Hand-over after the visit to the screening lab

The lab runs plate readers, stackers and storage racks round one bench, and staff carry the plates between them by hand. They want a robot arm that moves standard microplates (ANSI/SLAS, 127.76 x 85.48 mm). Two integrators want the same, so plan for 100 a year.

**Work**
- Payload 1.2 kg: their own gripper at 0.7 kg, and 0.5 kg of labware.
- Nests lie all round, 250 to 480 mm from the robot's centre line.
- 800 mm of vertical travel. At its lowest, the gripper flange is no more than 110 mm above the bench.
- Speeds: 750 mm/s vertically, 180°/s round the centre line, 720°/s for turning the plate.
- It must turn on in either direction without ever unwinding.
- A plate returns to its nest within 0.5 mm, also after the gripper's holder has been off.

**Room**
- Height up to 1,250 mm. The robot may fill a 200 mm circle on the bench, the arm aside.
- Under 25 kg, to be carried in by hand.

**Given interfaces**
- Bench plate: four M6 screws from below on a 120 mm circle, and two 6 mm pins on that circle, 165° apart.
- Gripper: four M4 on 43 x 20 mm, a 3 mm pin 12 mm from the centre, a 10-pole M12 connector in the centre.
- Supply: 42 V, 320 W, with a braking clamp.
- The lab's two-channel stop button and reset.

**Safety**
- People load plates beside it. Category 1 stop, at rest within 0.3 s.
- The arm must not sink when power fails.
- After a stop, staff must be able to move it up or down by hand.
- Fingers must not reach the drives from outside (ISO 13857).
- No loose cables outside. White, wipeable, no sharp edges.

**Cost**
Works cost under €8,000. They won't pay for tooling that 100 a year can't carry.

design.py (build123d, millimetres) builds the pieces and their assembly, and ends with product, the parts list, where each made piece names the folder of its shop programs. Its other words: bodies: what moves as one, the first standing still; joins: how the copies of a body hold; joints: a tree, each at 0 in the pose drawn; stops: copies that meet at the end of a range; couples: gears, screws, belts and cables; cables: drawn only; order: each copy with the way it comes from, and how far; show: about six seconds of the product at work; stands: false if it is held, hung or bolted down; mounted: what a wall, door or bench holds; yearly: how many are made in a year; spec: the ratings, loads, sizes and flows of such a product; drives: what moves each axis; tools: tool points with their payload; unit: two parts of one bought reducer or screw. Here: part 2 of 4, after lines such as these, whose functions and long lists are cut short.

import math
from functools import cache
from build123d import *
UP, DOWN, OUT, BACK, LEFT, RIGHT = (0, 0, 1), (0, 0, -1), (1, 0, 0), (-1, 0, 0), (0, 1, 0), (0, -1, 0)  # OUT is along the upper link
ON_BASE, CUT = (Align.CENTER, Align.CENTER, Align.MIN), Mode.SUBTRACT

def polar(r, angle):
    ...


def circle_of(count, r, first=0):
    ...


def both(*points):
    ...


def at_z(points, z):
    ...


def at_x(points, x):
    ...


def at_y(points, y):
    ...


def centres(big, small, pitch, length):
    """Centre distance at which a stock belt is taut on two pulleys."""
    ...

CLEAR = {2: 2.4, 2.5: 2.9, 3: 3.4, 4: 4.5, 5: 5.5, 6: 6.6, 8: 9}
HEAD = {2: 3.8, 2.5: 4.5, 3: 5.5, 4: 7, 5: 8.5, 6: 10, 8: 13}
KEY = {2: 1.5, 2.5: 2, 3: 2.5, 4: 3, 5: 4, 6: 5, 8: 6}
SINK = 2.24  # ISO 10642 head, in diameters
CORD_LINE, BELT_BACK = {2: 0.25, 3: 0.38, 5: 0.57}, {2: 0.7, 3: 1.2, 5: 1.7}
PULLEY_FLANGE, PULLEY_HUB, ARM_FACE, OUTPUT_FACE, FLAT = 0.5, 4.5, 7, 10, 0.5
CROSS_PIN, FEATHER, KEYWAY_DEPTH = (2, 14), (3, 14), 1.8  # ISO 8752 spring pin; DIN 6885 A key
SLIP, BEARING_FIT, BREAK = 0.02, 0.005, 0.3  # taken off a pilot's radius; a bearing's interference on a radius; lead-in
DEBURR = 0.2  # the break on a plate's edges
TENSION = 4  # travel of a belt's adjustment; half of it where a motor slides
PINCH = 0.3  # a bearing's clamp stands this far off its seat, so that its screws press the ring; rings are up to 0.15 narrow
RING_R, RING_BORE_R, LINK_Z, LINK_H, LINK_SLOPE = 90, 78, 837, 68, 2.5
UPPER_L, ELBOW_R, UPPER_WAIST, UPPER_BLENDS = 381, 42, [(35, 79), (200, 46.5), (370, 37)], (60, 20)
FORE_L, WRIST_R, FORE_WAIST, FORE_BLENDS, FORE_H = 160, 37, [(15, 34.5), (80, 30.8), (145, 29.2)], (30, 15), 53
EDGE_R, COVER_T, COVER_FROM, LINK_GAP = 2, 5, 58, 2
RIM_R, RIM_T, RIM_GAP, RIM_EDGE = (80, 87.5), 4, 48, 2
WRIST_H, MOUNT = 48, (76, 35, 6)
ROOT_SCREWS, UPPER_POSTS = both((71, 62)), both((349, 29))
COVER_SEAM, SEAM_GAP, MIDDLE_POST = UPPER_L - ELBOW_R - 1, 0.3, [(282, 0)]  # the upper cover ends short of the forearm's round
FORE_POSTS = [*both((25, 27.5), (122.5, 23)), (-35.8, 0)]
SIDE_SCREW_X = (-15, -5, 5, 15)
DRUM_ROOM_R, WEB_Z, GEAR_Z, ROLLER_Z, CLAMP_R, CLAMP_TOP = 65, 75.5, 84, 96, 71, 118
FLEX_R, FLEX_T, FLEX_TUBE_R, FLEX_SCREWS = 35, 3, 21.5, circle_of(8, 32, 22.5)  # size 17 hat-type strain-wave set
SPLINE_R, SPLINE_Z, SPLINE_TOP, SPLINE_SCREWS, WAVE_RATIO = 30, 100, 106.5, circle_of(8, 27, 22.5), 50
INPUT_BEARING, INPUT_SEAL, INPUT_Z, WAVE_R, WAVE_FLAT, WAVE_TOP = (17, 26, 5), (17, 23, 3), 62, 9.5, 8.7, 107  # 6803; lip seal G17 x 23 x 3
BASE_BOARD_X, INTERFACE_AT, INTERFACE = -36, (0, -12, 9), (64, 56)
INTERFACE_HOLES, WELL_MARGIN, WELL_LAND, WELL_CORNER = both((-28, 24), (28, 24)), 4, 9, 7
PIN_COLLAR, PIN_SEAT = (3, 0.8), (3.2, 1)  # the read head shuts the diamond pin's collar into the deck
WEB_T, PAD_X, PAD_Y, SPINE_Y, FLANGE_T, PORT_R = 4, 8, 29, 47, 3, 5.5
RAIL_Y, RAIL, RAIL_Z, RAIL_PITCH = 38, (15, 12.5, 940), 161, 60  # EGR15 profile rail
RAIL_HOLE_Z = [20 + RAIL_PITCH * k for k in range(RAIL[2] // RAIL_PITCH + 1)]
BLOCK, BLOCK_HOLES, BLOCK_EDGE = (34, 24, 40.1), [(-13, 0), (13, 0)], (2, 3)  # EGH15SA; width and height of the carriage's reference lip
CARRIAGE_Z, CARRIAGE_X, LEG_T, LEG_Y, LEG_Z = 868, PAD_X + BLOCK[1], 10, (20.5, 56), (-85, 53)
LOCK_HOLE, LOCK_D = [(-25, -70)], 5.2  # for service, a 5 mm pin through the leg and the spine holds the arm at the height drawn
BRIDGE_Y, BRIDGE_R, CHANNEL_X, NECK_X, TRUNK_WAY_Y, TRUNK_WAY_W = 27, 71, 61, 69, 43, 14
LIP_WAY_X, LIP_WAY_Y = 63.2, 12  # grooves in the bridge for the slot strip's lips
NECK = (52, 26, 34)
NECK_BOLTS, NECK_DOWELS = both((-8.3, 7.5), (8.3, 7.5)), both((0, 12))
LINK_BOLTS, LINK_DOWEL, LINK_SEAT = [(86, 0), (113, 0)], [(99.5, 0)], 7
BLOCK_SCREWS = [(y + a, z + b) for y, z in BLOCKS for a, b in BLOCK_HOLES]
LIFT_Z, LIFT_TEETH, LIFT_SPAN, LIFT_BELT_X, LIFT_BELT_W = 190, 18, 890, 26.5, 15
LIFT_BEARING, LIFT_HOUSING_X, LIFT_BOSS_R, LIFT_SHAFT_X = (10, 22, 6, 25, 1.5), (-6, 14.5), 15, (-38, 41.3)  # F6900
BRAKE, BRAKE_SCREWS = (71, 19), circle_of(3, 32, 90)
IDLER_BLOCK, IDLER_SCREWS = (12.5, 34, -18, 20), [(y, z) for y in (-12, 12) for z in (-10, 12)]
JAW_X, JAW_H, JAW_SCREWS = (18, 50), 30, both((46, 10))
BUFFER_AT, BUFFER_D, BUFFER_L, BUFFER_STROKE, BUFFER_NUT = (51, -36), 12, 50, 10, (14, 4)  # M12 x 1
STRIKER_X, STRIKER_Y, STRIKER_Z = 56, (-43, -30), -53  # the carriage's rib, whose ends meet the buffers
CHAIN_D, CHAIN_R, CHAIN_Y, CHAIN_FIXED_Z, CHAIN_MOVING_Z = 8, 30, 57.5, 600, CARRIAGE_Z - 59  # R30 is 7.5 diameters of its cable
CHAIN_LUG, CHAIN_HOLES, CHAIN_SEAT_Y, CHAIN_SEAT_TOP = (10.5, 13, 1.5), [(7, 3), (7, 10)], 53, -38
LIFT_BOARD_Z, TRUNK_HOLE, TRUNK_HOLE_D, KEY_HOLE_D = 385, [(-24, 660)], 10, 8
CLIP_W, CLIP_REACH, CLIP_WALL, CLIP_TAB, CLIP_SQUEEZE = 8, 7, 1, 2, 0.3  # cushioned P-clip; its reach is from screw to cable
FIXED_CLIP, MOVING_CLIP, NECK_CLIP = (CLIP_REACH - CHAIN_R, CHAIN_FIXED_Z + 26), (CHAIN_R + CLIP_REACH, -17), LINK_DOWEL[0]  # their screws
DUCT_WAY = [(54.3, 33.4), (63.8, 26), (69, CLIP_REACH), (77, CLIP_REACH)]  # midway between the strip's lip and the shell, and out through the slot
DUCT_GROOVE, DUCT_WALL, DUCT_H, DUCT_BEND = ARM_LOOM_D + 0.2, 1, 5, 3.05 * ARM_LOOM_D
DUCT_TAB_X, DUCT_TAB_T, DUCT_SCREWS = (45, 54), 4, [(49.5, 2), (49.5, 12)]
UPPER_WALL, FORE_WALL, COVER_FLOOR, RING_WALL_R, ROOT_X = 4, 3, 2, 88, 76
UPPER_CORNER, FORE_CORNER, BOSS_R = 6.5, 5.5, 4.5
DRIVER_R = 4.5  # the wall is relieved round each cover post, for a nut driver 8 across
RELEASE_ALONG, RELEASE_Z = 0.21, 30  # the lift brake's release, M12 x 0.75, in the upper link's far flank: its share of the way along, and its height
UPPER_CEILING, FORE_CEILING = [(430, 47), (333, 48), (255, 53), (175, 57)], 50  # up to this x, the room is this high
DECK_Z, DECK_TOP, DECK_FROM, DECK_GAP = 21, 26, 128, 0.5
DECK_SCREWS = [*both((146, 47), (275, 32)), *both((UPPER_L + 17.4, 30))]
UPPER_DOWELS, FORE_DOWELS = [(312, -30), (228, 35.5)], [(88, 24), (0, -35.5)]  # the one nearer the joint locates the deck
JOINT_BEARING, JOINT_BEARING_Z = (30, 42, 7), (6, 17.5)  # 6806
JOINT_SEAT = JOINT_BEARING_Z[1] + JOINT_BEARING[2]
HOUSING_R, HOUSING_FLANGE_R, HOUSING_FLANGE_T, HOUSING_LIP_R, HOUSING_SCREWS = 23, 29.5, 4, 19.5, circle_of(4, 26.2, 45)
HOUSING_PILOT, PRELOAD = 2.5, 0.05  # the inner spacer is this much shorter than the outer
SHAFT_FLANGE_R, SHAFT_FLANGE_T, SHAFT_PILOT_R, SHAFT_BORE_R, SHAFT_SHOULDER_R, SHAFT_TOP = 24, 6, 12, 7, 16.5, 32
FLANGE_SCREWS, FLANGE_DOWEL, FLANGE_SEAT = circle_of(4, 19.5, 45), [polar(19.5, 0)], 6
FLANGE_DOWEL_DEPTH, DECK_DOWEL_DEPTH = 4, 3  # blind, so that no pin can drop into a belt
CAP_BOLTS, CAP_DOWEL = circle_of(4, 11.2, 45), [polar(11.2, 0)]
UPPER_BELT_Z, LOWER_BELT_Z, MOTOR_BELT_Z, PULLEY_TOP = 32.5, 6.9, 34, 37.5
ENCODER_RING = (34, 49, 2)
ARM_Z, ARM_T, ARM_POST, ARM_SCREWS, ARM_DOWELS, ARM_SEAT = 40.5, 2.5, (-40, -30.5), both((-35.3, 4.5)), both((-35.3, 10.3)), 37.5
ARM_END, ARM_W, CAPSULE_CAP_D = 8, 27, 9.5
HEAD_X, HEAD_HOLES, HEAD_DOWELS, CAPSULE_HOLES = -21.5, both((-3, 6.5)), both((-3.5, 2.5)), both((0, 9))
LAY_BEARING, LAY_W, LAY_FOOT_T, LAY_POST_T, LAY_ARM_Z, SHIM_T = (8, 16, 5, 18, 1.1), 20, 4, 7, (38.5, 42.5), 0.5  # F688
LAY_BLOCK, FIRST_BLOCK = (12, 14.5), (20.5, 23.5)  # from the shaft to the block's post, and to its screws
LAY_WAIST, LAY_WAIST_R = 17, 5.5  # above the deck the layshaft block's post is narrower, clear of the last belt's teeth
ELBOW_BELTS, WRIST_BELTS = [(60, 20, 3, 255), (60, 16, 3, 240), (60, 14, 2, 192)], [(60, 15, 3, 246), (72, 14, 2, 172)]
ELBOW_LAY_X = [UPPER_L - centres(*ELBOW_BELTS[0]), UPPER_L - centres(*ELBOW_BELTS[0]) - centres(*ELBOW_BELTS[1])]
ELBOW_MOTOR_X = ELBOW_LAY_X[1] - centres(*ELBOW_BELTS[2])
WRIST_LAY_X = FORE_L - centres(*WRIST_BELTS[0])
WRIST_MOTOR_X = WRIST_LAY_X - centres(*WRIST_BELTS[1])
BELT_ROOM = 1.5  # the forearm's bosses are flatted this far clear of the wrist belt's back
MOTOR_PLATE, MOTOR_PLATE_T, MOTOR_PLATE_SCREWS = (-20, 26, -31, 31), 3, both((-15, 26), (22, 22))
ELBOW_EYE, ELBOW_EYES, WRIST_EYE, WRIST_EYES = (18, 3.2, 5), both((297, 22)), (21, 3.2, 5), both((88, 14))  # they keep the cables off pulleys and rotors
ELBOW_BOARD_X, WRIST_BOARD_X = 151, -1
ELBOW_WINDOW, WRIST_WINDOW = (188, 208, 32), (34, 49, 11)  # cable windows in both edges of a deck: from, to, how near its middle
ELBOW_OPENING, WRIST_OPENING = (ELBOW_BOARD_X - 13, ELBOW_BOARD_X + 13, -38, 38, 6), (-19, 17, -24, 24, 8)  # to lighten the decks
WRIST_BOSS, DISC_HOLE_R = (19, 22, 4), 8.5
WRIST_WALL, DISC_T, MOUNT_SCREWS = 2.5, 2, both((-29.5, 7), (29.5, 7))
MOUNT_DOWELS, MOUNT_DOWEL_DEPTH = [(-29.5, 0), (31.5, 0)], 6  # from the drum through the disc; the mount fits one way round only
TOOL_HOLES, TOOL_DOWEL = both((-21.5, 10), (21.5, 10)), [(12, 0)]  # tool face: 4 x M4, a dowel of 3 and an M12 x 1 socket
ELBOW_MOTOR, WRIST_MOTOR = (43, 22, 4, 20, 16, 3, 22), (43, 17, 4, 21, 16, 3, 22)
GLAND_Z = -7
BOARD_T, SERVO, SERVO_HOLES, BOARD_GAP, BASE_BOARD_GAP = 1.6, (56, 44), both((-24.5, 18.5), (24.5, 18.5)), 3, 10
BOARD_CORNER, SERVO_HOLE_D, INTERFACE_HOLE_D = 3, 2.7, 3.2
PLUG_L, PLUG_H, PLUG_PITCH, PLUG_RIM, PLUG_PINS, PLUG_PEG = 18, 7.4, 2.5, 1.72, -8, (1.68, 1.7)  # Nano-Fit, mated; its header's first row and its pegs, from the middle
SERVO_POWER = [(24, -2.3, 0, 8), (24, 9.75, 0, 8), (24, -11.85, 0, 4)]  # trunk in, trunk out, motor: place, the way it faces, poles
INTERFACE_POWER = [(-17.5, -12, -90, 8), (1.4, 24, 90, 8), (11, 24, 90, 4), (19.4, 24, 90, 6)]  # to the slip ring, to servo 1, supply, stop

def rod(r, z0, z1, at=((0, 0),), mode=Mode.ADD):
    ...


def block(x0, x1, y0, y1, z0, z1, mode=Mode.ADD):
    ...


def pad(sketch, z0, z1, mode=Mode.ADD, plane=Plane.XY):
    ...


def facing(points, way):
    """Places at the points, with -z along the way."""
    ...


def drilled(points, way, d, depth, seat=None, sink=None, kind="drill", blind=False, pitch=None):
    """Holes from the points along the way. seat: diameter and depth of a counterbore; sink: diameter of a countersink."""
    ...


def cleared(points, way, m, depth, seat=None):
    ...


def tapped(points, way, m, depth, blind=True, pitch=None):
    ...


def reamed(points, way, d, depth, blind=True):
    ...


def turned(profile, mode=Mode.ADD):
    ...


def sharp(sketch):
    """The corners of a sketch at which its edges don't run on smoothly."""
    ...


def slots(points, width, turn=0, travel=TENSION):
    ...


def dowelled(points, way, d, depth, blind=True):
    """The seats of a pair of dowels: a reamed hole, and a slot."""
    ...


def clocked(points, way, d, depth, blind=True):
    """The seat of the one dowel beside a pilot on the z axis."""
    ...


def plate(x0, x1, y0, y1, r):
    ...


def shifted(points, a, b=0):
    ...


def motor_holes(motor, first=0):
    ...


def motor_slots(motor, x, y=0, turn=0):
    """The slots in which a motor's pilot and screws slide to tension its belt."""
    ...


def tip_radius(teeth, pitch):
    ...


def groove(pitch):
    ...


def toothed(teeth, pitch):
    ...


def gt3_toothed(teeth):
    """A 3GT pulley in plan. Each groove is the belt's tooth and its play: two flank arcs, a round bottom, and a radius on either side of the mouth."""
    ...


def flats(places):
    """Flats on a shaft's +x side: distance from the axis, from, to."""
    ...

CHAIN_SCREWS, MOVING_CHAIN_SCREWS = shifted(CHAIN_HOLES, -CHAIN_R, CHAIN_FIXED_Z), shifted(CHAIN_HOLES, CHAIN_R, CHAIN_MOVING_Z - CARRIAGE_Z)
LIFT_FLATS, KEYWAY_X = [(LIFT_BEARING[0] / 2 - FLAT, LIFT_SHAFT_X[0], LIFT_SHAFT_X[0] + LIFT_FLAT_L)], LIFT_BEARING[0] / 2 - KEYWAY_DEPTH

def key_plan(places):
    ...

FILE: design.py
def make_carriage():
    """Two legs on the rail blocks, a bridge over the belt and the slot strip, and a rib for the buffers."""
    front, half, edge = CARRIAGE_X + LEG_T, NECK[2] / 2, RAIL_Y + BLOCK[0] / 2
    with BuildPart() as carriage:
        rod(BRIDGE_R, -half, half)
        block(front, NECK_X, -BRIDGE_Y, BRIDGE_Y, -half, half, Mode.INTERSECT)
        pad(plate(*LEG_Y, *LEG_Z, 1), CARRIAGE_X, front, plane=Plane.YZ)
        pad(plate(-edge - BLOCK_EDGE[0], -LEG_Y[0], *LEG_Z, 1), CARRIAGE_X - BLOCK_EDGE[1], front, plane=Plane.YZ)
        with BuildSketch(Plane.YZ.offset(front)) as striker:
            Polygon((STRIKER_Y[0], half), (STRIKER_Y[0], STRIKER_Z), (STRIKER_Y[1], STRIKER_Z), (STRIKER_Y[1], -half), (-LEG_Y[0], -half), (-LEG_Y[0], half), align=None)
            fillet(striker.vertices().sort_by_distance((STRIKER_Y[1], -half))[0], 4.5)
        extrude(amount=STRIKER_X - front)
        block(CARRIAGE_X - BLOCK_EDGE[1], CARRIAGE_X, -edge, 0, *LEG_Z, CUT)
        block(CARRIAGE_X, CHANNEL_X, -LEG_Y[0], LEG_Y[0], -half, half, CUT)
        for side in (1, -1):
            block(CHANNEL_X, LIP_WAY_X, *sorted((side * LIP_WAY_Y, side * LEG_Y[0])), -half, half, CUT)
        pad(plate(TRUNK_WAY_Y, LEG_Y[1] + 10, -TRUNK_WAY_W / 2, TRUNK_WAY_W / 2, 6.5), CARRIAGE_X, front, CUT, Plane.YZ)
        pad(plate(CHAIN_SEAT_Y, CHAIN_SEAT_Y + 20, LEG_Z[0] - 10, CHAIN_SEAT_TOP, 6.5), CARRIAGE_X, front, CUT, Plane.YZ)
        drilled(at_x(LOCK_HOLE, front), BACK, LOCK_D, LEG_T)
        cleared(at_x(BLOCK_SCREWS, front), BACK, 4, LEG_T, seat=4.5)
        tapped(at_x(NECK_BOLTS, NECK_X), BACK, 4, NECK_X - CHANNEL_X, blind=False)
        reamed(at_x(NECK_DOWELS, NECK_X), BACK, 4, 5)
        cleared(at_y(JAW_SCREWS, STRIKER_Y[0]), LEFT, 4, -STRIKER_Y[0] - LEG_Y[0])
        tapped(at_y(MOVING_CHAIN_SCREWS, CHAIN_SEAT_Y) + at_y([MOVING_CLIP], LEG_Y[1]), RIGHT, 3, 7.5)
        tapped(at_y(DUCT_SCREWS, BRIDGE_Y), RIGHT, 4, BRIDGE_Y - LEG_Y[0], blind=False)
    return carriage.part


def duct_band(width):
    with BuildSketch(mode=Mode.PRIVATE) as band:
        with BuildLine():
            FilletPolyline(*DUCT_WAY, radius=DUCT_BEND)
        trace(line_width=width)
    return band.sketch


def make_cable_duct():
    """The arm's loom is laid into its groove, which the bridge and the neck then close; it carries the loom between the standing strip and shell, 1 clear of both."""
    half, outside = NECK[2] / 2, BRIDGE_Y + DUCT_TAB_T
    with BuildPart() as duct:
        pad(duct_band(DUCT_GROOVE + 2 * DUCT_WALL), -half - DUCT_H, -half)
        with BuildSketch(Plane.XY.offset(-half - DUCT_H)):
            Polygon((DUCT_TAB_X[0], outside), (DUCT_TAB_X[0], LEG_Y[0]), (DUCT_WAY[1][0], LEG_Y[0]), DUCT_WAY[1], (DUCT_TAB_X[1] + DUCT_TAB_T, outside), align=None)
        extrude(amount=DUCT_H)
        block(*DUCT_TAB_X, BRIDGE_Y, outside, -half, half)
        pad(duct_band(DUCT_GROOVE), -half - DUCT_GROOVE, -half, CUT)
        cleared(at_y(DUCT_SCREWS, outside), RIGHT, 4, DUCT_TAB_T)
    return duct.part


LIFT_TIP_R = tip_radius(LIFT_TEETH, 5)
LIFT_BACK_R = LIFT_TIP_R + BELT_BACK[5]
JAW_T, JAW_LIP_X = 8, LIFT_BELT_X + LIFT_BELT_W / 2 + 0.5
JAW_GROOVES = [5 * (k - 2.5) for k in range(6)]


def make_belt_plate():
    with BuildPart() as back:
        pad(plate(*JAW_X, -JAW_H / 2, JAW_H / 2, 2), 0, LEG_Y[0] - LIFT_BACK_R)
        cleared(at_z(JAW_SCREWS, LEG_Y[0] - LIFT_BACK_R), DOWN, 4, LEG_Y[0] - LIFT_BACK_R)
    return back.part


def make_belt_jaw():
    """Six grooves take the lift belt's teeth; z = 0 bears on the belt plate."""
    width, depth = groove(5)
    with BuildPart() as jaw:
        pad(plate(*JAW_X, -JAW_H / 2, JAW_H / 2, 2), -JAW_T, 0)
        block(JAW_X[0], JAW_LIP_X, -JAW_H / 2, JAW_H / 2, -BELT_BACK[5] + 0.04, 0, CUT)
        pad(slots([(JAW_LIP_X - 12, y) for y in JAW_GROOVES], width + 0.2, travel=20), -BELT_BACK[5] - depth, 0, CUT)
        tapped(at_z(JAW_SCREWS, 0), DOWN, 4, JAW_T, blind=False)
    return jaw.part


def make_neck():
    length, wide, high = NECK
    with BuildPart() as neck:
        block(NECK_X, NECK_X + length, -wide / 2 + SLIP, wide / 2 - SLIP, -high / 2, high / 2)
        cleared(at_x(NECK_BOLTS, NECK_X), OUT, 4, length)
        dowelled(at_x(NECK_DOWELS, NECK_X), OUT, 4, 6)
        cleared(at_z(LINK_BOLTS, -high / 2), UP, 6, high, seat=LINK_SEAT)
        reamed(at_z(LINK_DOWEL, high / 2), DOWN, 6, 8)
        tapped([(*NECK_CLIP, -high / 2)], UP, 3, 7.5)
    return neck.part


# ======== Links ========
@cache
def outline(root_r, end_r, length, waist, blends):
    """A link in plan: two rounds and a hollow sweep on each side, blended into them."""
    with BuildSketch(mode=Mode.PRIVATE) as sketch:
        with BuildLine():
            ThreePointArc(*waist)
            ThreePointArc(*[(x, -y) for x, y in waist])
            for x, y in waist[::2]:
                Line((x, y), (x, -y))
        make_face()
        Circle(root_r)
        with Locations((length, 0)):
            Circle(end_r)
        fillet([v for v in sharp(sketch.sketch_local) if v.X < length / 2], blends[0])
        fillet([v for v in sharp(sketch.sketch_local) if v.X > length / 2], blends[1])
    return sketch.sketch


UPPER_PLAN = (RING_R, ELBOW_R, UPPER_L, tuple(UPPER_WAIST), UPPER_BLENDS)
FORE_PLAN = (ELBOW_R, WRIST_R, FORE_L, tuple(FORE_WAIST), FORE_BLENDS)


def room(plan, wall, corner, bosses=(), x0=None, x1=None):
    """The inside of a link in plan, from x0 to x1, less its bosses, with corners that a cutter can reach."""
    inner, path = (outline(*plan).wire().offset_2d(-a) for a in (wall, wall + corner))
    with BuildSketch(mode=Mode.PRIVATE) as sketch:
        add(Face(inner))
        if x0:
            with Locations((x0, 0)):
                Rectangle((x1 or 2 * UPPER_L) - x0, 2 * RING_R, align=(Align.MIN, Align.CENTER), mode=Mode.INTERSECT)
            if x0 == ROOT_X:
                Circle(RING_WALL_R, mode=CUT)
            fillet(sharp(sketch.sketch_local), corner)
        for boss in bosses:  # each grows out of the wall, with a blend on either side
            reach = Pos(boss) * Edge.make_circle(BOSS_R + corner)
            a, b = (point for edge in path.edges() for point in reach.find_intersection_points(edge))
            feet = [inner.distance_to_with_closest_points(p)[1] for p in (a, b)]
            touch = [Vector(boss) + (p - Vector(boss)).normalized() * BOSS_R for p in (a, b)]
            behind = [foot + (foot - p).normalized() * wall for foot, p in zip(feet, (a, b))]
            with BuildLine():
                for p, foot, end in zip((a, b), feet, touch):
                    ThreePointArc(foot, p + (foot + end - p * 2).normalized() * corner, end)
                ThreePointArc(touch[0], Vector(boss) + (a + b - Vector(boss) * 2).normalized() * BOSS_R, touch[1])
                Polyline(feet[0], *behind, feet[1])
            make_face(mode=CUT)
    return sketch.sketch


LINK_TOP = Plane((0, 0, LINK_H), x_dir=(math.cos(math.radians(LINK_SLOPE)), 0, -math.sin(math.radians(LINK_SLOPE))), z_dir=(math.sin(math.radians(LINK_SLOPE)), 0, math.cos(math.radians(LINK_SLOPE))))
NECK_TOP = CARRIAGE_Z + NECK[2] / 2 - LINK_Z
UPPER_BOSSES = DECK_SCREWS + UPPER_POSTS + UPPER_DOWELS
FLANK = Edge.make_three_point_arc(*UPPER_WAIST)
RELEASE_AT, RELEASE_WAY = tuple(FLANK @ RELEASE_ALONG + (0, 0, RELEASE_Z)), tuple((FLANK @ RELEASE_ALONG - FLANK.arc_center).normalized())


def cover_seat(play=0):
    """Where the upper cover lies: all of the underside but the ring's land, which carries the rim."""
    with BuildSketch(mode=Mode.PRIVATE) as seat:
        with Locations((COVER_FROM + play, 0)):
            Rectangle(UPPER_L, 2 * RING_R + 20, align=(Align.MIN, Align.CENTER))
        Circle(RING_WALL_R + play, mode=CUT)
        fillet([v for v in sharp(seat.sketch_local) if abs(v.Y) < RING_R], 2.5 - play)
        with Locations((RING_R, 0)):
            Rectangle(40, RIM_GAP - 4 - 2 * play)
        fillet([v for v in sharp(seat.sketch_local) if RING_BORE_R < v.X < RING_R and abs(v.Y) < RIM_GAP], 2.5 + play)
    return seat.sketch


def make_upper_link():
    with BuildPart() as link:
        pad(outline(*UPPER_PLAN), 0, LINK_H + 10)
        split(bisect_by=LINK_TOP, keep=Keep.BOTTOM)
        fillet(link.faces().sort_by(Axis.Z)[-1].edges(), EDGE_R)
        fillet(link.faces().sort_by(Axis.Z)[0].edges(), EDGE_R)
        pad(cover_seat(), 0, COVER_T, CUT)
        chamfer([edge for edge in link.edges(Select.LAST) if edge.bounding_box().max.Z < BREAK], BREAK)
        turned([(0, 0), (RING_BORE_R + BREAK, 0), (RING_BORE_R, BREAK), (RING_BORE_R, LINK_H + 10), (0, LINK_H + 10)], CUT)
        chamfer([edge for edge in link.edges(Select.LAST) if edge.is_closed], BREAK)
        pad(room(UPPER_PLAN, UPPER_WALL, UPPER_CORNER, x0=ROOT_X), COVER_T, DECK_TOP, CUT)
        rod(DRIVER_R, COVER_T, DECK_TOP, UPPER_POSTS, CUT)
        for x, z in UPPER_CEILING:
            start = ROOT_X if z == NECK_TOP or x > UPPER_L else NECK_X + NECK[0] + 2
            pad(room(UPPER_PLAN, UPPER_WALL, UPPER_CORNER, [p for p in UPPER_BOSSES if p[0] < x], start, x), DECK_TOP, z, CUT)
        block(COVER_FROM, RING_WALL_R + 5, -NECK[1] / 2, NECK[1] / 2, COVER_T, NECK_TOP, CUT)
        tapped(at_z(LINK_BOLTS, NECK_TOP), UP, 6, 9.5)
        reamed(at_z(LINK_DOWEL, NECK_TOP), UP, 6, 7)
        tapped(at_z(ROOT_SCREWS, COVER_T), UP, 3, 8)
        tapped(at_z(DECK_SCREWS + UPPER_POSTS, DECK_TOP), UP, 3, 8)
        reamed(at_z(UPPER_DOWELS, DECK_TOP), UP, 3, 5)
        drilled([RELEASE_AT], RELEASE_WAY, 12, UPPER_WALL + 0.5, kind="tap", pitch=0.75, sink=12.4)
    return link.part


def underside(x0, x1, screws):
    """The upper link's underside plate from x0 to x1."""
    pad(outline(*UPPER_PLAN), 0, COVER_T)
    fillet(faces().sort_by(Axis.Z)[0].edges(), EDGE_R)
    pad(cover_seat(0.2), 0, COVER_T, Mode.INTERSECT)
    rod(RING_BORE_R, 0, COVER_T, mode=CUT)
    pad(room(UPPER_PLAN, UPPER_WALL, UPPER_CORNER, UPPER_POSTS, x0=RING_WALL_R + 4), COVER_FLOOR, COVER_T, CUT)
    rod(BOSS_R, COVER_FLOOR, COVER_T, MIDDLE_POST)
    rod(SHAFT_FLANGE_R + 0.5, 0, COVER_T, [(UPPER_L, 0)], CUT)
    block(x0, x1, -RING_R, RING_R, 0, COVER_T, Mode.INTERSECT)
    cleared(at_z(screws, 0), UP, 3, COVER_T, seat=3)


def make_upper_cover():
    """Comes off with the arm stretched, and bares the elbow's board and all three belt settings."""
    with BuildPart() as cover:
        underside(0, COVER_SEAM - SEAM_GAP, ROOT_SCREWS + MIDDLE_POST)
    return cover.part


def make_elbow_cover():
    with BuildPart() as cover:
        underside(COVER_SEAM, UPPER_L + 2 * ELBOW_R, UPPER_POSTS)
    return cover.part


def make_rim():
    """The white guard on each face of the ring, open where the neck passes."""
    with BuildPart() as rim:
        rod(RIM_R[1], 0, RIM_T)
        rod(RIM_R[0], 0, RIM_T, mode=CUT)
        block(0, RING_R, -RIM_GAP / 2, RIM_GAP / 2, 0, RIM_T, CUT)
        fillet(rim.edges().filter_by(Axis.Z).filter_by(lambda e: e.center().X > 0), RIM_EDGE + 0.5)
        fillet(rim.faces().sort_by(Axis.Z)[-1].edges(), RIM_EDGE)
    return rim.part


def make_forearm():
    big, small, pitch, _ = WRIST_BELTS[0]
    belt_way = loop(*[tip_radius(n, pitch) + BELT_BACK[pitch] + BELT_ROOM for n in (big, small)], FORE_L - WRIST_LAY_X)
    with BuildPart() as arm:
        pad(outline(*FORE_PLAN), COVER_T, FORE_H)
        fillet(arm.faces().sort_by(Axis.Z)[-1].edges(), EDGE_R)
        pad(room(FORE_PLAN, FORE_WALL, FORE_CORNER), COVER_T, DECK_TOP, CUT)
        rod(DRIVER_R, COVER_T, DECK_TOP, FORE_POSTS, CUT)
        pad(room(FORE_PLAN, FORE_WALL, FORE_CORNER, FORE_POSTS + FORE_DOWELS), DECK_TOP, FORE_H - FLANGE_SEAT, CUT)
        pad(room(FORE_PLAN, FORE_WALL, FORE_CORNER, FORE_POSTS[2:4] + FORE_DOWELS[:1], x0=40), DECK_TOP, FORE_CEILING, CUT)
        pad(Pos(FORE_L, 0) * Rot(0, 0, 180) * belt_way, DECK_TOP, FORE_CEILING, CUT)
        flange_holes(FORE_H)
        tapped(at_z(FORE_POSTS, DECK_TOP), UP, 3, 8)
        reamed(at_z(FORE_DOWELS, DECK_TOP), UP, 3, 5)
    return arm.part


def flange_holes(z):
    """The face of a link that hangs on a joint shaft: pilot bore, four screws and a dowel."""
    reamed([(0, 0, z)], DOWN, 2 * SHAFT_PILOT_R, FLANGE_SEAT, blind=False)
    cleared(at_z(FLANGE_SCREWS, z), DOWN, 4, FLANGE_SEAT)
    clocked(at_z(FLANGE_DOWEL, z), DOWN, 3, FLANGE_DOWEL_DEPTH)


def make_forearm_cover():
    """Comes off after the wrist drum, and bares the wrist's board and both belt settings; the forearm's own screws lie behind the board."""
    with BuildPart() as cover:
        pad(outline(*FORE_PLAN), 0, COVER_T)
        fillet(cover.faces().sort_by(Axis.Z)[0].edges(), EDGE_R)
        pad(room(FORE_PLAN, FORE_WALL, FORE_CORNER, FORE_POSTS), COVER_FLOOR, COVER_T, CUT)
        rod(SHAFT_FLANGE_R + 0.5, 0, COVER_T, [(FORE_L, 0)], CUT)
        cleared(at_z(FORE_POSTS, 0), UP, 3, COVER_T, seat=3)
    return cover.part


def deck_features(joint_x, lays, window, screws, dowels, board, eyes):
    """What both drive decks have: the joint housing's seat, slots for the layshaft blocks, cable windows and holes. lays: each block's x, sizes, and the way to its post."""
    thick = DECK_TOP - DECK_Z
    rod(HOUSING_LIP_R, DECK_Z, DECK_TOP, [(joint_x, 0)], CUT)
    rod(JOINT_BEARING[1] / 2 + 0.1, DECK_Z, JOINT_SEAT, [(joint_x, 0)], CUT)
    rod(HOUSING_R, DECK_Z, DECK_Z + HOUSING_PILOT, [(joint_x, 0)], CUT)
    for x, (throat, screw_y), way in lays:
        pad(slots([(x, 0)], 2 * throat - 1), DECK_Z, DECK_TOP, CUT)
        pad(plate(*sorted((x, x + way * (throat + LAY_POST_T + TENSION / 2))), -LAY_W / 2 - 0.05, LAY_W / 2 + 0.05, 3.2), DECK_Z, DECK_TOP, CUT)
        tapped(at_z(both((x, screw_y)), DECK_Z), UP, 3, thick, blind=False)
    for side in (1, -1):
        pad(plate(*window[:2], *sorted((side * window[2], side * RING_R)), 4), DECK_Z, DECK_TOP, CUT)
    tapped(at_z(shifted(HOUSING_SCREWS + ARM_SCREWS, joint_x) + eyes, DECK_Z), UP, 3, thick, blind=False)
    tapped(at_z(board, DECK_Z), UP, 2.5, thick, blind=False)
    cleared(at_z(screws, DECK_Z), UP, 3, thick)
    reamed(at_z(shifted(ARM_DOWELS, joint_x), DECK_TOP), DOWN, 3, DECK_DOWEL_DEPTH)
    dowelled(at_z(dowels, DECK_TOP), DOWN, 3, DECK_DOWEL_DEPTH)


def make_elbow_deck():
    with BuildPart() as deck:
        pad(room(UPPER_PLAN, UPPER_WALL + DECK_GAP, 3, x0=DECK_FROM), DECK_Z, DECK_TOP)
        deck_features(UPPER_L, [(ELBOW_LAY_X[0], LAY_BLOCK, 1), (ELBOW_LAY_X[1], FIRST_BLOCK, -1)], ELBOW_WINDOW, DECK_SCREWS + UPPER_POSTS, UPPER_DOWELS, [(ELBOW_BOARD_X + y, x) for x, y in SERVO_HOLES], ELBOW_EYES)
        pad(slots([(ELBOW_MOTOR_X, 0)], ELBOW_MOTOR[0] + 4.5), DECK_Z, DECK_TOP, CUT)
        pad(plate(*ELBOW_OPENING), DECK_Z, DECK_TOP, CUT)
        pad(slots(shifted(MOTOR_PLATE_SCREWS, ELBOW_MOTOR_X), CLEAR[3]), DECK_Z, DECK_TOP, CUT)
        tapped(at_z(MIDDLE_POST, DECK_Z), UP, 3, DECK_TOP - DECK_Z, blind=False)
    return deck.part


def make_wrist_deck():
    with BuildPart() as deck:
        pad(room(FORE_PLAN, FORE_WALL + DECK_GAP, 3), DECK_Z, DECK_TOP)
        deck_features(FORE_L, [(WRIST_LAY_X, LAY_BLOCK, 1)], WRIST_WINDOW, FORE_POSTS, FORE_DOWELS, shifted(SERVO_HOLES, WRIST_BOARD_X), WRIST_EYES)
        for sketch in motor_slots(WRIST_MOTOR, WRIST_MOTOR_X):
            pad(sketch, DECK_Z, DECK_TOP, CUT)
        pad(plate(*WRIST_OPENING), DECK_Z, DECK_TOP, CUT)
    return deck.part


def make_motor_plate():
    """Slides on the elbow deck with the motor; its screws come from below."""
    with BuildPart() as carrier:
        pad(plate(*MOTOR_PLATE, 5), 0, MOTOR_PLATE_T)
        drilled([(0, 0, MOTOR_PLATE_T)], DOWN, ELBOW_MOTOR[4] + 0.1, MOTOR_PLATE_T)
        cleared(at_z(motor_holes(ELBOW_MOTOR), MOTOR_PLATE_T), DOWN, 3, MOTOR_PLATE_T)
        tapped(at_z(MOTOR_PLATE_SCREWS, MOTOR_PLATE_T), DOWN, 3, MOTOR_PLATE_T, blind=False)
    return carrier.part


LAY_Z = DECK_Z - LAY_FOOT_T


def straddling_block(throat, screw_y, waist=None):
    """A foot under the deck, a post inside the upper belt's loop, and an arm: one bearing below the upper pulley and one above it, bored in line."""
    end = throat + LAY_POST_T
    with BuildPart() as carrier:
        with BuildSketch(mode=Mode.PRIVATE) as post:
            Circle(LAY_W / 2)
            Rectangle(end, LAY_W, align=(Align.MIN, Align.CENTER))
            fillet(post.vertices().group_by(Axis.X)[-1], 3.5)
        pad(post.sketch, DECK_Z, LAY_ARM_Z[1])
        block(-LAY_W, throat, -LAY_W, LAY_W, DECK_Z, LAY_ARM_Z[0], CUT)
        if waist:
            for y in (waist / 2, -waist / 2 - LAY_W):
                pad(plate(throat - LAY_WAIST_R, end + LAY_WAIST_R, y, y + LAY_W, LAY_WAIST_R), DECK_TOP, LAY_ARM_Z[1], CUT)
        pad(plate(-LAY_W / 2 - 1, end, -screw_y - 4.5, screw_y + 4.5, 4), LAY_Z, DECK_Z)
        drilled([(0, 0, LAY_ARM_Z[1])], DOWN, LAY_BEARING[1] - 2 * BEARING_FIT, LAY_ARM_Z[1] - LAY_Z, sink=LAY_BEARING[1] + 2 * BREAK, kind="bore")  # M7 seats
        pad(slots(both((0, screw_y)), CLEAR[3]), LAY_Z, DECK_Z, CUT)
    return carrier.part


def make_layshaft_block():
    """Slides under the deck; the key reaches its screws through the large pulley's holes. The last belt's 250 N put 200 N on the upper bearing."""
    return straddling_block(*LAY_BLOCK, LAY_WAIST)


def make_first_shaft_block():
    """The same, round the large pulley of the elbow's first stage."""
    return straddling_block(*FIRST_BLOCK)


HALF_PULLEY, LAY_R, LAY_HEAD_R = ARM_FACE / 2 + PULLEY_FLANGE, (LAY_BEARING[0] - SLIP) / 2, 5  # it slides through bearings and pulleys, so no ball is pressed
LAY_JOURNAL, LAY_COLLAR, LAY_END = LAY_Z - LAY_BEARING[4], LAY_ARM_Z[1] + LAY_BEARING[4], LOWER_BELT_Z - HALF_PULLEY
LAY_HUB_Z = UPPER_BELT_Z - OUTPUT_FACE / 2 - PULLEY_FLANGE - PULLEY_HUB
LAY_PIN_Z = (LOWER_BELT_Z + HALF_PULLEY + PULLEY_HUB / 2, LAY_HUB_Z + PULLEY_HUB / 2)
LAYSHAFT = [(0, LAY_END), (LAY_R, LAY_END, 0.5), (LAY_R, LAY_COLLAR), (LAY_HEAD_R, LAY_COLLAR), (LAY_HEAD_R, LAY_COLLAR + 1, BREAK), (0, LAY_COLLAR + 1)]


def make_layshaft():
    with BuildPart() as shaft:
        turned(LAYSHAFT)
        drilled([(LAY_R, 0, z) for z in LAY_PIN_Z], BACK, CROSS_PIN[0], 2 * LAY_R)
    return shaft.part


HOUSING_Z, HOUSING_TOP, JOINT_R = JOINT_BEARING_Z[0] - 1.5, DECK_Z + HOUSING_PILOT - 0.5, JOINT_BEARING[0] / 2
JOINT_HOUSING = [(HOUSING_LIP_R, HOUSING_Z), (HOUSING_R, HOUSING_Z, BREAK), (HOUSING_R, DECK_Z - HOUSING_FLANGE_T), (HOUSING_FLANGE_R, DECK_Z - HOUSING_FLANGE_T, BREAK), (HOUSING_FLANGE_R, DECK_Z - PINCH), (HOUSING_R - SLIP, DECK_Z - PINCH),
                 (HOUSING_R - SLIP, HOUSING_TOP, BREAK), (JOINT_BEARING[1] / 2, HOUSING_TOP, BREAK), (JOINT_BEARING[1] / 2, JOINT_BEARING_Z[0]), (HOUSING_LIP_R, JOINT_BEARING_Z[0])]


def make_joint_housing():
    """Its screws press both outer rings and their spacer against the deck's lip."""
    with BuildPart() as housing:
        turned(JOINT_HOUSING)
        cleared(at_z(HOUSING_SCREWS, DECK_Z - PINCH), DOWN, 3, HOUSING_FLANGE_T - PINCH)
    return housing.part


SPACER_Z = (JOINT_BEARING_Z[0] + JOINT_BEARING[2], JOINT_BEARING_Z[1])
BEARING_SPACER = [(HOUSING_LIP_R - 0.5, SPACER_Z[0]), (JOINT_BEARING[1] / 2 - 0.1, SPACER_Z[0], BREAK), (JOINT_BEARING[1] / 2 - 0.1, SPACER_Z[1], BREAK), (HOUSING_LIP_R - 0.5, SPACER_Z[1])]


def make_bearing_spacer():
    with BuildPart() as spacer:
        turned(BEARING_SPACER)
    return spacer.part


INNER_SPACER = [(JOINT_R + 0.05, SPACER_Z[0]), (SHAFT_SHOULDER_R, SPACER_Z[0], BREAK), (SHAFT_SHOULDER_R, SPACER_Z[1] - PRELOAD, BREAK), (JOINT_R + 0.05, SPACER_Z[1] - PRELOAD)]


def make_inner_spacer():
    """Matched to the outer one. The pulley's screws close the inner rings on it, which takes out the pair's play and no more."""
    with BuildPart() as spacer:
        turned(INNER_SPACER)
    return spacer.part


FLANGE_TOP, SHAFT_END = SHAFT_FLANGE_T - LINK_GAP, SHAFT_TOP - PINCH

JOINT_SHAFT = [(SHAFT_BORE_R, -LINK_GAP - 3, 0.5), (SHAFT_PILOT_R - SLIP, -LINK_GAP - 3, 0.5), (SHAFT_PILOT_R - SLIP, -LINK_GAP), (SHAFT_FLANGE_R, -LINK_GAP, BREAK), (SHAFT_FLANGE_R, FLANGE_TOP, BREAK), (SHAFT_SHOULDER_R, FLANGE_TOP),
               (SHAFT_SHOULDER_R, JOINT_BEARING_Z[0]), (JOINT_R + BEARING_FIT, JOINT_BEARING_Z[0]), (JOINT_R + BEARING_FIT, JOINT_SEAT - 0.5), (JOINT_R - SLIP, JOINT_SEAT), (JOINT_R - SLIP, SHAFT_END, 0.5), (SHAFT_BORE_R, SHAFT_END, 0.5)]


def make_joint_shaft():
    with BuildPart() as shaft:
        turned(JOINT_SHAFT)
        tapped(at_z(FLANGE_SCREWS, -LINK_GAP), UP, 4, SHAFT_FLANGE_T, blind=False)
        reamed(at_z(FLANGE_DOWEL, -LINK_GAP), UP, 3, FLANGE_DOWEL_DEPTH)
        tapped(at_z(CAP_BOLTS, SHAFT_END), DOWN, 3, 7)
        reamed(at_z(CAP_DOWEL, SHAFT_END), DOWN, 3, 5)
    return shaft.part


JOINT_TEETH, JOINT_FACE, RING_Z = ELBOW_BELTS[0][0], 9.8, PULLEY_TOP - ENCODER_RING[2]
TEETH_Z, BLANK_R = (PULLEY_TOP - JOINT_FACE, PULLEY_TOP), tip_radius(JOINT_TEETH, 3) + 1.1
JOINT_PULLEY = [(JOINT_R, JOINT_SEAT, BREAK), (SHAFT_SHOULDER_R, JOINT_SEAT), (SHAFT_SHOULDER_R, TEETH_Z[0]), (BLANK_R, TEETH_Z[0]), (BLANK_R, PULLEY_TOP),
                (SHAFT_BORE_R, PULLEY_TOP), (SHAFT_BORE_R, SHAFT_TOP), (JOINT_R, SHAFT_TOP)]


def make_joint_pulley():
    """3GT; it caps the joint shaft, clamps the inner rings and carries the encoder's ring in a groove."""
    with BuildPart() as pulley:
        turned(JOINT_PULLEY)
        with BuildSketch(Plane.XY.offset(TEETH_Z[0])):
            Circle(BLANK_R + 1)
            add(gt3_toothed(JOINT_TEETH), mode=CUT)
        extrude(amount=JOINT_FACE, mode=CUT)
        with BuildSketch(Plane.XY.offset(RING_Z)):
            Circle(ENCODER_RING[1] / 2 + 0.2)
            Circle(ENCODER_RING[0] / 2 - SLIP, mode=CUT)
        extrude(amount=ENCODER_RING[2], mode=CUT)
        cleared(at_z(CAP_BOLTS, PULLEY_TOP), DOWN, 3, PULLEY_TOP - SHAFT_TOP, seat=3)
        clocked(at_z(CAP_DOWEL, PULLEY_TOP), DOWN, 3, PULLEY_TOP - SHAFT_TOP, blind=False)
    return pulley.part


def make_encoder_arm():
    """Stands on two dowels inside the belt's loop; holds the read head and the slip ring over the joint."""
    top = ARM_Z + ARM_T
    with BuildPart() as arm:
        pad(plate(ARM_POST[0], ARM_END, -ARM_W / 2, ARM_W / 2, 3), ARM_Z, top)
        pad(plate(*ARM_POST, -ARM_W / 2, ARM_W / 2, 3), DECK_TOP, ARM_Z)
        drilled([(0, 0, top)], DOWN, CAPSULE_CAP_D, ARM_T)
        cleared(at_z(CAPSULE_HOLES + shifted(HEAD_HOLES, HEAD_X), top), DOWN, 2, ARM_T)
        cleared(at_z(ARM_SCREWS, top), DOWN, 3, top - DECK_TOP, seat=top - ARM_SEAT)
        dowelled(at_z(ARM_DOWELS, DECK_TOP), UP, 3, 5.5)
    return arm.part


DISC_R = WRIST_R - 1.5
WRIST_DRUM = [(0, -WRIST_H + DISC_T), (DISC_R, -WRIST_H + DISC_T), (DISC_R, -WRIST_H), (WRIST_R, -WRIST_H, 0.5), (WRIST_R, 0, 1), (0, 0)]


def make_wrist_drum():
    with BuildPart() as drum:
        turned(WRIST_DRUM)
        with BuildSketch(Plane.XY.offset(-FLANGE_SEAT)):
            Circle(WRIST_R - WRIST_WALL)
            with Locations((MOUNT_SCREWS[0][0] - 5.5, 0), (MOUNT_SCREWS[2][0] + 5.5, 0)):
                RectangleRounded(*WRIST_BOSS, mode=CUT)
            offset(amount=-FORE_CORNER)
            offset(amount=FORE_CORNER)
        extrude(amount=-WRIST_H, mode=CUT)
        flange_holes(0)
        tapped(at_z(MOUNT_SCREWS, -WRIST_H + DISC_T), UP, 3, 8.5)
        reamed(at_z(MOUNT_DOWELS, -WRIST_H + DISC_T), UP, 3, MOUNT_DOWEL_DEPTH)
    return drum.part


def make_wrist_disc():
    with BuildPart() as disc:
        rod(DISC_R - 0.2, 0, DISC_T)
        rod(DISC_HOLE_R, 0, DISC_T, mode=CUT)
        rod(CLEAR[3] / 2, 0, DISC_T, MOUNT_SCREWS + MOUNT_DOWELS, CUT)
    return disc.part


def make_tool_mount():
    """The gripper's bracket is clamped to its long sides by eight screws, or bolted to its face. The seats of the drum's dowels and of the gripper's are cut in one set-up."""
    long, wide, thick = MOUNT
    with BuildPart() as mount:
        pad(plate(-long / 2, long / 2, -wide / 2, wide / 2, 1), -thick, 0)
        chamfer(mount.faces().filter_by(Plane.XY).edges(), DEBURR)
        cleared(at_z(MOUNT_SCREWS, -thick), UP, 3, thick, seat=3.2)
        tapped(at_z(TOOL_HOLES, -thick), UP, 4, thick, blind=False)
        tapped([(0, 0, -thick)], UP, 12, thick, blind=False, pitch=1)
        reamed(at_z(TOOL_DOWEL, -thick), UP, 3, thick, blind=False)
        dowelled(at_z(MOUNT_DOWELS, -thick), UP, 3, thick, blind=False)
        for y, way in ((wide / 2, RIGHT), (-wide / 2, LEFT)):
            tapped([(x, y, -thick / 2) for x in SIDE_SCREW_X], way, 3, 7.5)
    return mount.part


# ======== Boards ========
def plug_row(poles):
    """From the first pin of a row to its last."""
    return (poles / 2 - 1) * PLUG_PITCH


def on_plug(x, y, turn, ahead, aside):
    return tuple((Pos(x, y) * Rot(0, 0, turn) * Pos(ahead, aside)).position)[:2]


def board(size, holes, d, plugs):
    with BuildPart() as laminate:
        pad(plate(-size[0] / 2, size[0] / 2, -size[1] / 2, size[1] / 2, BOARD_CORNER), 0, BOARD_T)
        rod(d / 2, 0, BOARD_T, holes, CUT)
        rod(PLUG_PEG[1] / 2, 0, BOARD_T, [on_plug(x, y, turn, PLUG_PEG[0], side * plug_row(poles) / 2) for x, y, turn, poles in plugs for side in (1, -1)], CUT)
    return laminate.part


def make_servo_board():
    return board(SERVO, SERVO_HOLES, SERVO_HOLE_D, SERVO_POWER)


def make_interface_board():
    return board(INTERFACE, INTERFACE_HOLES, INTERFACE_HOLE_D, INTERFACE_POWER)


# ======== Bought parts, to their catalogue sizes ========
def hex_socket(m, top, depth):
    with BuildSketch(mode=Mode.PRIVATE) as sketch:
        RegularPolygon(KEY[m] / 2, 6, major_radius=False)
    pad(sketch.sketch, top - depth, top, CUT)


@cache
def cap_screw(m, length):
    with BuildPart() as screw:
        turned([(0, -length), (m / 2, -length, 0.12 * m), (m / 2, 0), (HEAD[m] / 2, 0), (HEAD[m] / 2, m, 0.1 * m), (0, m)])
        hex_socket(m, m, 0.55 * m)
    return screw.part


@cache
def button_screw(m, length):
    with BuildPart() as screw:
        turned([(0, -length), (m / 2, -length, 0.12 * m), (m / 2, 0), (0.95 * m, 0), (0.95 * m, 0.08 * m), (0.85 * m, 0.22 * m), (0.45 * m, 0.55 * m), (0, 0.55 * m)])
        hex_socket(m - 0.5 if m == 3 else m - 1, 0.55 * m, 0.35 * m)
    return screw.part


@cache
def sunk_screw(m, length):
    with BuildPart() as screw:
        turned([(0, -length), (m / 2, -length, 0.1 * m), (m / 2, -(SINK - 1) * m / 2), (SINK * m / 2, 0), (0, 0)])
        hex_socket(m - 0.5 if m == 3 else m - 1, 0, 0.4 * m)
    return screw.part


@cache
def set_screw(m, length):
    with BuildPart() as screw:
        turned([(0, -length), (m / 2, -length, 0.12 * m), (m / 2, 0), (0, 0)])
        hex_socket({3: 2, 4: 2.5, 6: 4}[m], 0, 0.5 * m)
    return screw.part


@cache
def dowel(d, length):
    with BuildPart() as pin:
        turned([(0, 0), (d / 2, 0, 0.1 * d), (d / 2, length, 0.1 * d), (0, length)])
    return pin.part


def diamond_pin(d, shank, head):
    """A locating pin with a collar. Its head, below z = 0, is relieved to two lands that face along x."""
    collar_r, collar_t = PIN_COLLAR[0] / 2, PIN_COLLAR[1]
    with BuildPart() as pin:
        turned([(0, -head), ((d - SLIP) / 2, -head, 0.1 * d), ((d - SLIP) / 2, 0), (collar_r, 0), (collar_r, collar_t), (d / 2, collar_t), (d / 2, shank, 0.1 * d), (0, shank)])
        with BuildSketch() as relief:
            Circle(d)
            Polygon((0.8 * d, 0), (0, 0.35 * d), (-0.8 * d, 0), (0, -0.35 * d), align=None, mode=CUT)
        extrude(relief.sketch, -head, mode=CUT)
    return pin.part


@cache
def sleeve(bore, outside, length):
    with BuildPart() as tube:
        rod(outside / 2, 0, length)
        rod(bore / 2, 0, length, mode=CUT)
    return tube.part


def hexagon(across, z0, z1):
    with BuildSketch(mode=Mode.PRIVATE) as sketch:
        RegularPolygon(across / 2, 6, major_radius=False)
    pad(sketch.sketch, z0, z1)


@cache
def nut(m):
    with BuildPart() as part:
        hexagon(HEAD[m], 0, 0.8 * m)
        rod(m / 2, 0, m, mode=CUT)
    return part.part


POST_STUD, MIDDLE_STUD, POST_THREAD = 10, 5, 8


@cache
def cover_post(stud):
    with BuildPart() as post:
        hexagon(4.75, 0, DECK_Z - COVER_T)
        rod(1.5, -stud, 0)
        rod(1.5, DECK_Z - COVER_T - POST_THREAD, DECK_Z - COVER_T, mode=CUT)
    return post.part


@cache
def bearing(bore, outside, width, flange_d=0, flange_t=0):
    """Inner ring, and outer ring with its rolling elements and seals; a flange lies at z = 0."""
    split_r, rib = bore / 2 + 0.16 * (outside - bore), 0.08 * (outside - bore)
    race = lambda play: [(split_r + play, width), (split_r + play, 0.7 * width + play), (split_r + rib + play, 0.7 * width + play), (split_r + rib + play, 0.3 * width - play), (split_r + play, 0.3 * width - play), (split_r + play, 0)]
    with BuildPart() as inner:
        turned([(bore / 2, 0, 0.2), (bore / 2, width, 0.2), *race(0)])
    with BuildPart() as outer:
        turned([(outside / 2, 0, 0.2), (outside / 2, width, 0.2), *race(0.02)])
        if flange_d:
            turned([(outside / 2 - 0.5, 0), (flange_d / 2, 0), (flange_d / 2, flange_t), (outside / 2 - 0.5, flange_t)])
    return inner.part, outer.part


@cache
def flat_motor(d, length, shaft_d, shaft_l, pilot, m, screw_circle):
    """Stator with flange, encoder and cable outlet, and rotor bell with shaft; z = 0 is the flange, the shaft points up."""
    bell, core = -11, d / 2 - 4
    with BuildPart() as stator:
        turned([(shaft_d / 2 + 0.02, -length + 2.05), (core, -length + 2.05), (core, bell + 0.5), (d / 2, bell + 0.5), (d / 2, 0, 1), (pilot / 2, 0), (pilot / 2, 1.5), (shaft_d / 2 + 1.5, 1.5), (shaft_d / 2 + 1.5, 0.45), (shaft_d / 2 + 0.02, 0.45)])
        block(-d / 2 - 1.5, -d / 2 + 2, -4, 4, GLAND_Z - 2.5, GLAND_Z + 2.5)
        rod(m / 2, -7, 0, circle_of(3, screw_circle / 2), CUT)
    with BuildPart() as rotor:
        turned([(0, -length), (d / 2 - 0.2, -length, 1), (d / 2 - 0.2, bell), (core + 0.4, bell), (core + 0.4, -length + 2), (shaft_d / 2, -length + 2), (shaft_d / 2, 0.5), (shaft_d / 2 + 1, 0.5), (shaft_d / 2 + 1, 1.2), (shaft_d / 2, 1.2), (shaft_d / 2, shaft_l, BREAK), (0, shaft_l)])
        flats([(shaft_d / 2 - FLAT, 2, shaft_l)])
    return stator.part, rotor.part


SET, KEYED, PINNED = "set screw", "keyway and set screw", "cross pin"  # how a stock pulley is driven


def hub_radius(bore, grip):
    return bore / 2 + {SET: 4, KEYED: 5, PINNED: 3}[grip]


def hub_hole(face, grip, hub):
    """How far the hub's cross hole lies from the belt's middle."""
    return face / 2 + PULLEY_FLANGE + hub - (hub if grip == KEYED else PULLEY_HUB) / 2


def hub_fastener(teeth, pitch, face, bore, grip, hub):
    """A set screw with its tip on the shaft's flat or on the key, or a pin through hub and shaft."""
    x, piece = {SET: (bore / 2 - FLAT + 4, set_screw(3, 4)), KEYED: (KEYWAY_X + FEATHER[0] + 4, set_screw(4, 4)), PINNED: (-CROSS_PIN[1] / 2, dowel(*CROSS_PIN))}[grip]
    return facing([(x, 0, hub_hole(face, grip, hub))], BACK)[0] * piece


@cache
def pulley(teeth, pitch, face, bore, grip, hub):
    """A stock pulley: z = 0 is the belt's middle, the hub points up. Those to 20 teeth have flanges."""
    end, tip, r = face / 2 + PULLEY_FLANGE, tip_radius(teeth, pitch), hub_radius(bore, grip)
    with BuildPart() as wheel:
        pad(toothed(teeth, pitch), -face / 2, face / 2)
        for z in (-end, face / 2):
            rod(tip + BELT_BACK[pitch] + 0.5 if teeth <= 20 else r, z, z + PULLEY_FLANGE)
        rod(r, end, end + hub)
        if tip > 20:
            rod(tip / 4.5, -end, end, circle_of(6, tip / 2 + 3, 0 if grip == PINNED else 30), CUT)
        rod(bore / 2, -end, end + hub, mode=CUT)
        if grip == KEYED:
            block(0, KEYWAY_X + FEATHER[0] + 0.2, -FEATHER[0] / 2, FEATHER[0] / 2, -end, end + hub, CUT)
        with Locations(*facing([(0, 0, hub_hole(face, grip, hub))], BACK)):
            rod({SET: 3, KEYED: 4, PINNED: CROSS_PIN[0]}[grip] / 2, -r * (grip == PINNED), r, mode=CUT)
    return wheel.part


def feather_key():
    with BuildPart() as key:
        pad(key_plan([0]), KEYWAY_X, KEYWAY_X + FEATHER[0], plane=Plane.YZ)
    return key.part


def loop(r0, r1, span):
    lean = math.degrees(math.acos((r0 - r1) / span))
    (a, b), (c, d) = both(polar(r0, lean)), shifted(both(polar(r1, lean)), span)
    with BuildSketch(mode=Mode.PRIVATE) as sketch:
        with BuildLine():
            ThreePointArc(a, (-r0, 0), b)
            Line(b, d)
            ThreePointArc(d, (span + r1, 0), c)
            Line(c, a)
        make_face()
    return sketch.sketch


@cache
def belt(big, small, pitch, length, width=ARM_FACE - 1):
    """The large pulley at the origin, the small one along +x."""
    radii, span = [tip_radius(n, pitch) for n in (big, small)], centres(big, small, pitch, length)
    with BuildPart() as band:
        pad(loop(*[r + BELT_BACK[pitch] for r in radii], span), -width / 2, width / 2)
        pad(loop(*radii, span), -width / 2, width / 2, CUT)
    return band.part


IDLER_HALF = LIFT_BELT_X - WEB_T - IDLER_BLOCK[0]


def idler():
    """Sleeve and toothed wheel of an idler with its own ball bearings."""
    face = LIFT_BELT_W / 2 + 1
    with BuildPart() as core:
        turned([(4.1, -IDLER_HALF), (7, -IDLER_HALF), (7, -4), (8, -4), (8, 4), (7, 4), (7, IDLER_HALF), (4.1, IDLER_HALF)])
    with BuildPart() as wheel:
        pad(toothed(LIFT_TEETH, 5), -face, face)
        for z in (-face - PULLEY_FLANGE, face):
            rod(LIFT_BACK_R + 0.5, z, z + PULLEY_FLANGE)
        rod(7.02, -IDLER_HALF, IDLER_HALF, mode=CUT)
        rod(8.02, -4.02, 4.02, mode=CUT)
    return core.part, wheel.part


def strain_wave_set():
    """Flexspline, circular spline and wave generator."""
    with BuildPart() as flex:
        turned([(FLEX_TUBE_R - 0.6, GEAR_Z + 0.5), (FLEX_R - 6, GEAR_Z + 0.5), (FLEX_R - 6, GEAR_Z), (FLEX_R, GEAR_Z), (FLEX_R, GEAR_Z + FLEX_T), (FLEX_R - 6, GEAR_Z + FLEX_T), (FLEX_R - 6, GEAR_Z + 1.1), (FLEX_TUBE_R, GEAR_Z + 1.1),
                (FLEX_TUBE_R, SPLINE_TOP - 0.5), (FLEX_TUBE_R - 0.6, SPLINE_TOP - 0.5)])
        rod(CLEAR[3] / 2, GEAR_Z, SPLINE_Z, FLEX_SCREWS, CUT)
    with BuildPart() as spline:
        rod(SPLINE_R, SPLINE_Z, SPLINE_TOP)
        rod(FLEX_TUBE_R + 0.1, SPLINE_Z, SPLINE_TOP, mode=CUT)
        rod(CLEAR[3] / 2, SPLINE_Z, SPLINE_TOP, SPLINE_SCREWS, CUT)
    with BuildPart() as wave:
        rod(FLEX_TUBE_R - 0.7, SPLINE_Z, SPLINE_TOP - 0.5)
        rod(WAVE_R + 0.4, SPLINE_Z, WAVE_TOP)
        rod(WAVE_R, SPLINE_Z, WAVE_TOP, mode=CUT)
        block(WAVE_FLAT + SLIP, WAVE_R, -4, 4, SPLINE_Z, WAVE_TOP)
    return flex.part, spline.part, wave.part


def brake():
    """Magnet body with its plates, and the friction disc, whose bore has a flat; z = 0 is the mounting face."""
    with BuildPart() as body:
        rod(BRAKE[0] / 2, 0, BRAKE[1])
        rod(11, 0, BRAKE[1], mode=CUT)
        rod(28.5, 1.9, 5.1, mode=CUT)
        rod(CLEAR[3] / 2, 0, BRAKE[1], [(x, -y) for x, y in BRAKE_SCREWS], CUT)
    with BuildPart() as disc:
        rod(28, 2, 5)
        rod(9, 0.5, 11)
        rod(LIFT_BEARING[0] / 2 + SLIP, 0, 11, mode=CUT)
        block(LIFT_FLATS[0][0] + SLIP, 6, -3, 3, 0.5, 11)
    return body.part, disc.part


RAIL_SEAT = 7.2


def rail_section(play=0):
    wide, high, _ = RAIL
    half = [(-play, wide / 2 + play), (5.5, wide / 2 + play), (7, wide / 2 - 1.5 + play), (8.5, wide / 2 - 1.5 + play), (10, wide / 2 + play), (high + play, wide / 2 + play)]
    with BuildSketch(mode=Mode.PRIVATE) as sketch:
        Polygon(*half, *[(x, -y) for x, y in half[::-1]], align=None)
    return sketch.sketch


def rail():
    with BuildPart() as bar:
        pad(rail_section(), 0, RAIL[2])
        cleared([(RAIL[1], 0, z) for z in RAIL_HOLE_Z], BACK, 4, RAIL[1], seat=RAIL[1] - RAIL_SEAT)
    return bar.part


def rail_block():
    wide, high, long = BLOCK
    with BuildPart() as runner:
        block(4.5, high, -wide / 2, wide / 2, -11.5, 11.5)
        block(4.5, high - 0.6, -wide / 2 + 0.4, wide / 2 - 0.4, -long / 2, long / 2)
        pad(rail_section(0.02), -long / 2, long / 2, CUT)
        drilled(at_x(BLOCK_HOLES, high), BACK, 4, 6)
    return runner.part


def buffer():
    end = -BUFFER_STROKE - BUFFER_L
    with BuildPart() as stop:
        turned([(0, end), (BUFFER_D / 2, end, 0.5), (BUFFER_D / 2, -BUFFER_STROKE, 0.5), (2, -BUFFER_STROKE), (2, 0, BREAK), (0, 0)])
        block(-0.75, 0.75, -BUFFER_D, BUFFER_D, end, end + 1.5, CUT)
    return stop.part


def buffer_nut():
    with BuildPart() as part:
        hexagon(BUFFER_NUT[0], 0, BUFFER_NUT[1])
        rod(BUFFER_D / 2, 0, BUFFER_NUT[1], mode=CUT)
    return part.part


@cache
def cable_clip(d):
    """z = 0 is its seat, with the screw at the origin; the cable runs along y."""
    middle = d / 2 + CLIP_WALL
    with BuildPart() as clip:
        pad(plate(-CLIP_REACH / 2, CLIP_REACH, -CLIP_W / 2, CLIP_W / 2, 1), 0, CLIP_TAB)
        with Locations(Plane.XZ):
            rod(middle, -CLIP_W / 2, CLIP_W / 2, [(CLIP_REACH, middle)])
            rod((d - CLIP_SQUEEZE) / 2, -CLIP_W / 2, CLIP_W / 2, [(CLIP_REACH, middle)], CUT)
        rod(CLEAR[3] / 2, 0, CLIP_TAB, mode=CUT)
    return clip.part


def cable_bush():
    with BuildPart() as bush:
        turned([(3.3, -FLANGE_T - 1), (TRUNK_HOLE_D / 2, -FLANGE_T - 1, 0.5), (TRUNK_HOLE_D / 2, 0), (7, 0), (7, 1.5, 0.5), (3.3, 1.5, 0.5)])
    return bush.part


@cache
def cable_eye(height, bore, stud):
    """The cable runs along x, and is snapped in from above."""
    with BuildPart() as eye:
        rod(1.5, -stud, 0)
        rod(2.5, 0, height - bore / 2)
        with Locations(Plane.YZ):
            rod(bore / 2 + 1, -2, 2, [(0, height)])
            rod(bore / 2, -3, 3, [(0, height)], CUT)
        block(-3, 3, -0.3 * bore, 0.3 * bore, height, height + bore, CUT)
    return eye.part


def chain_end():
    """The chain hangs from z = 0; the lug lies on the -y side, and points to +x."""
    half, seat = CHAIN_D / 2, CHAIN_SEAT_Y - CHAIN_Y
    with BuildPart() as end:
        pad(plate(-half, half, -half, half, 0.5), 0, CHAIN_D)
        block(half - 1, CHAIN_LUG[0], seat, seat + CHAIN_LUG[2], 0, CHAIN_LUG[1])
        rod(2.5, 0, CHAIN_D, mode=CUT)
        cleared(at_y(CHAIN_HOLES, seat + CHAIN_LUG[2]), RIGHT, 3, CHAIN_LUG[2])
    return end.part


CAPSULE_Z, CAPSULE_STEM, CAPSULE_TOP, CAPSULE_FLANGE, STEM_R = 19, 6, 46.2, 2.5, 2.5


def joint_slip_ring():
    """Stator with flange and lead cap, and rotor."""
    with BuildPart() as stator:
        turned([(2.52, CAPSULE_Z), (6.25, CAPSULE_Z), (6.25, ARM_Z - CAPSULE_FLANGE), (12, ARM_Z - CAPSULE_FLANGE), (12, ARM_Z), (4.6, ARM_Z), (4.6, CAPSULE_TOP), (0, CAPSULE_TOP), (0, 36.02), (4.02, 36.02), (4.02, 20.98), (2.52, 20.98)])
        rod(1, ARM_Z - CAPSULE_FLANGE, ARM_Z, CAPSULE_HOLES, CUT)
    with BuildPart() as rotor:
        turned([(0, CAPSULE_Z - CAPSULE_STEM), (STEM_R, CAPSULE_Z - CAPSULE_STEM), (STEM_R, 21), (4, 21), (4, 36), (0, 36)])
    return stator.part, rotor.part


BASE_RING_L = 26
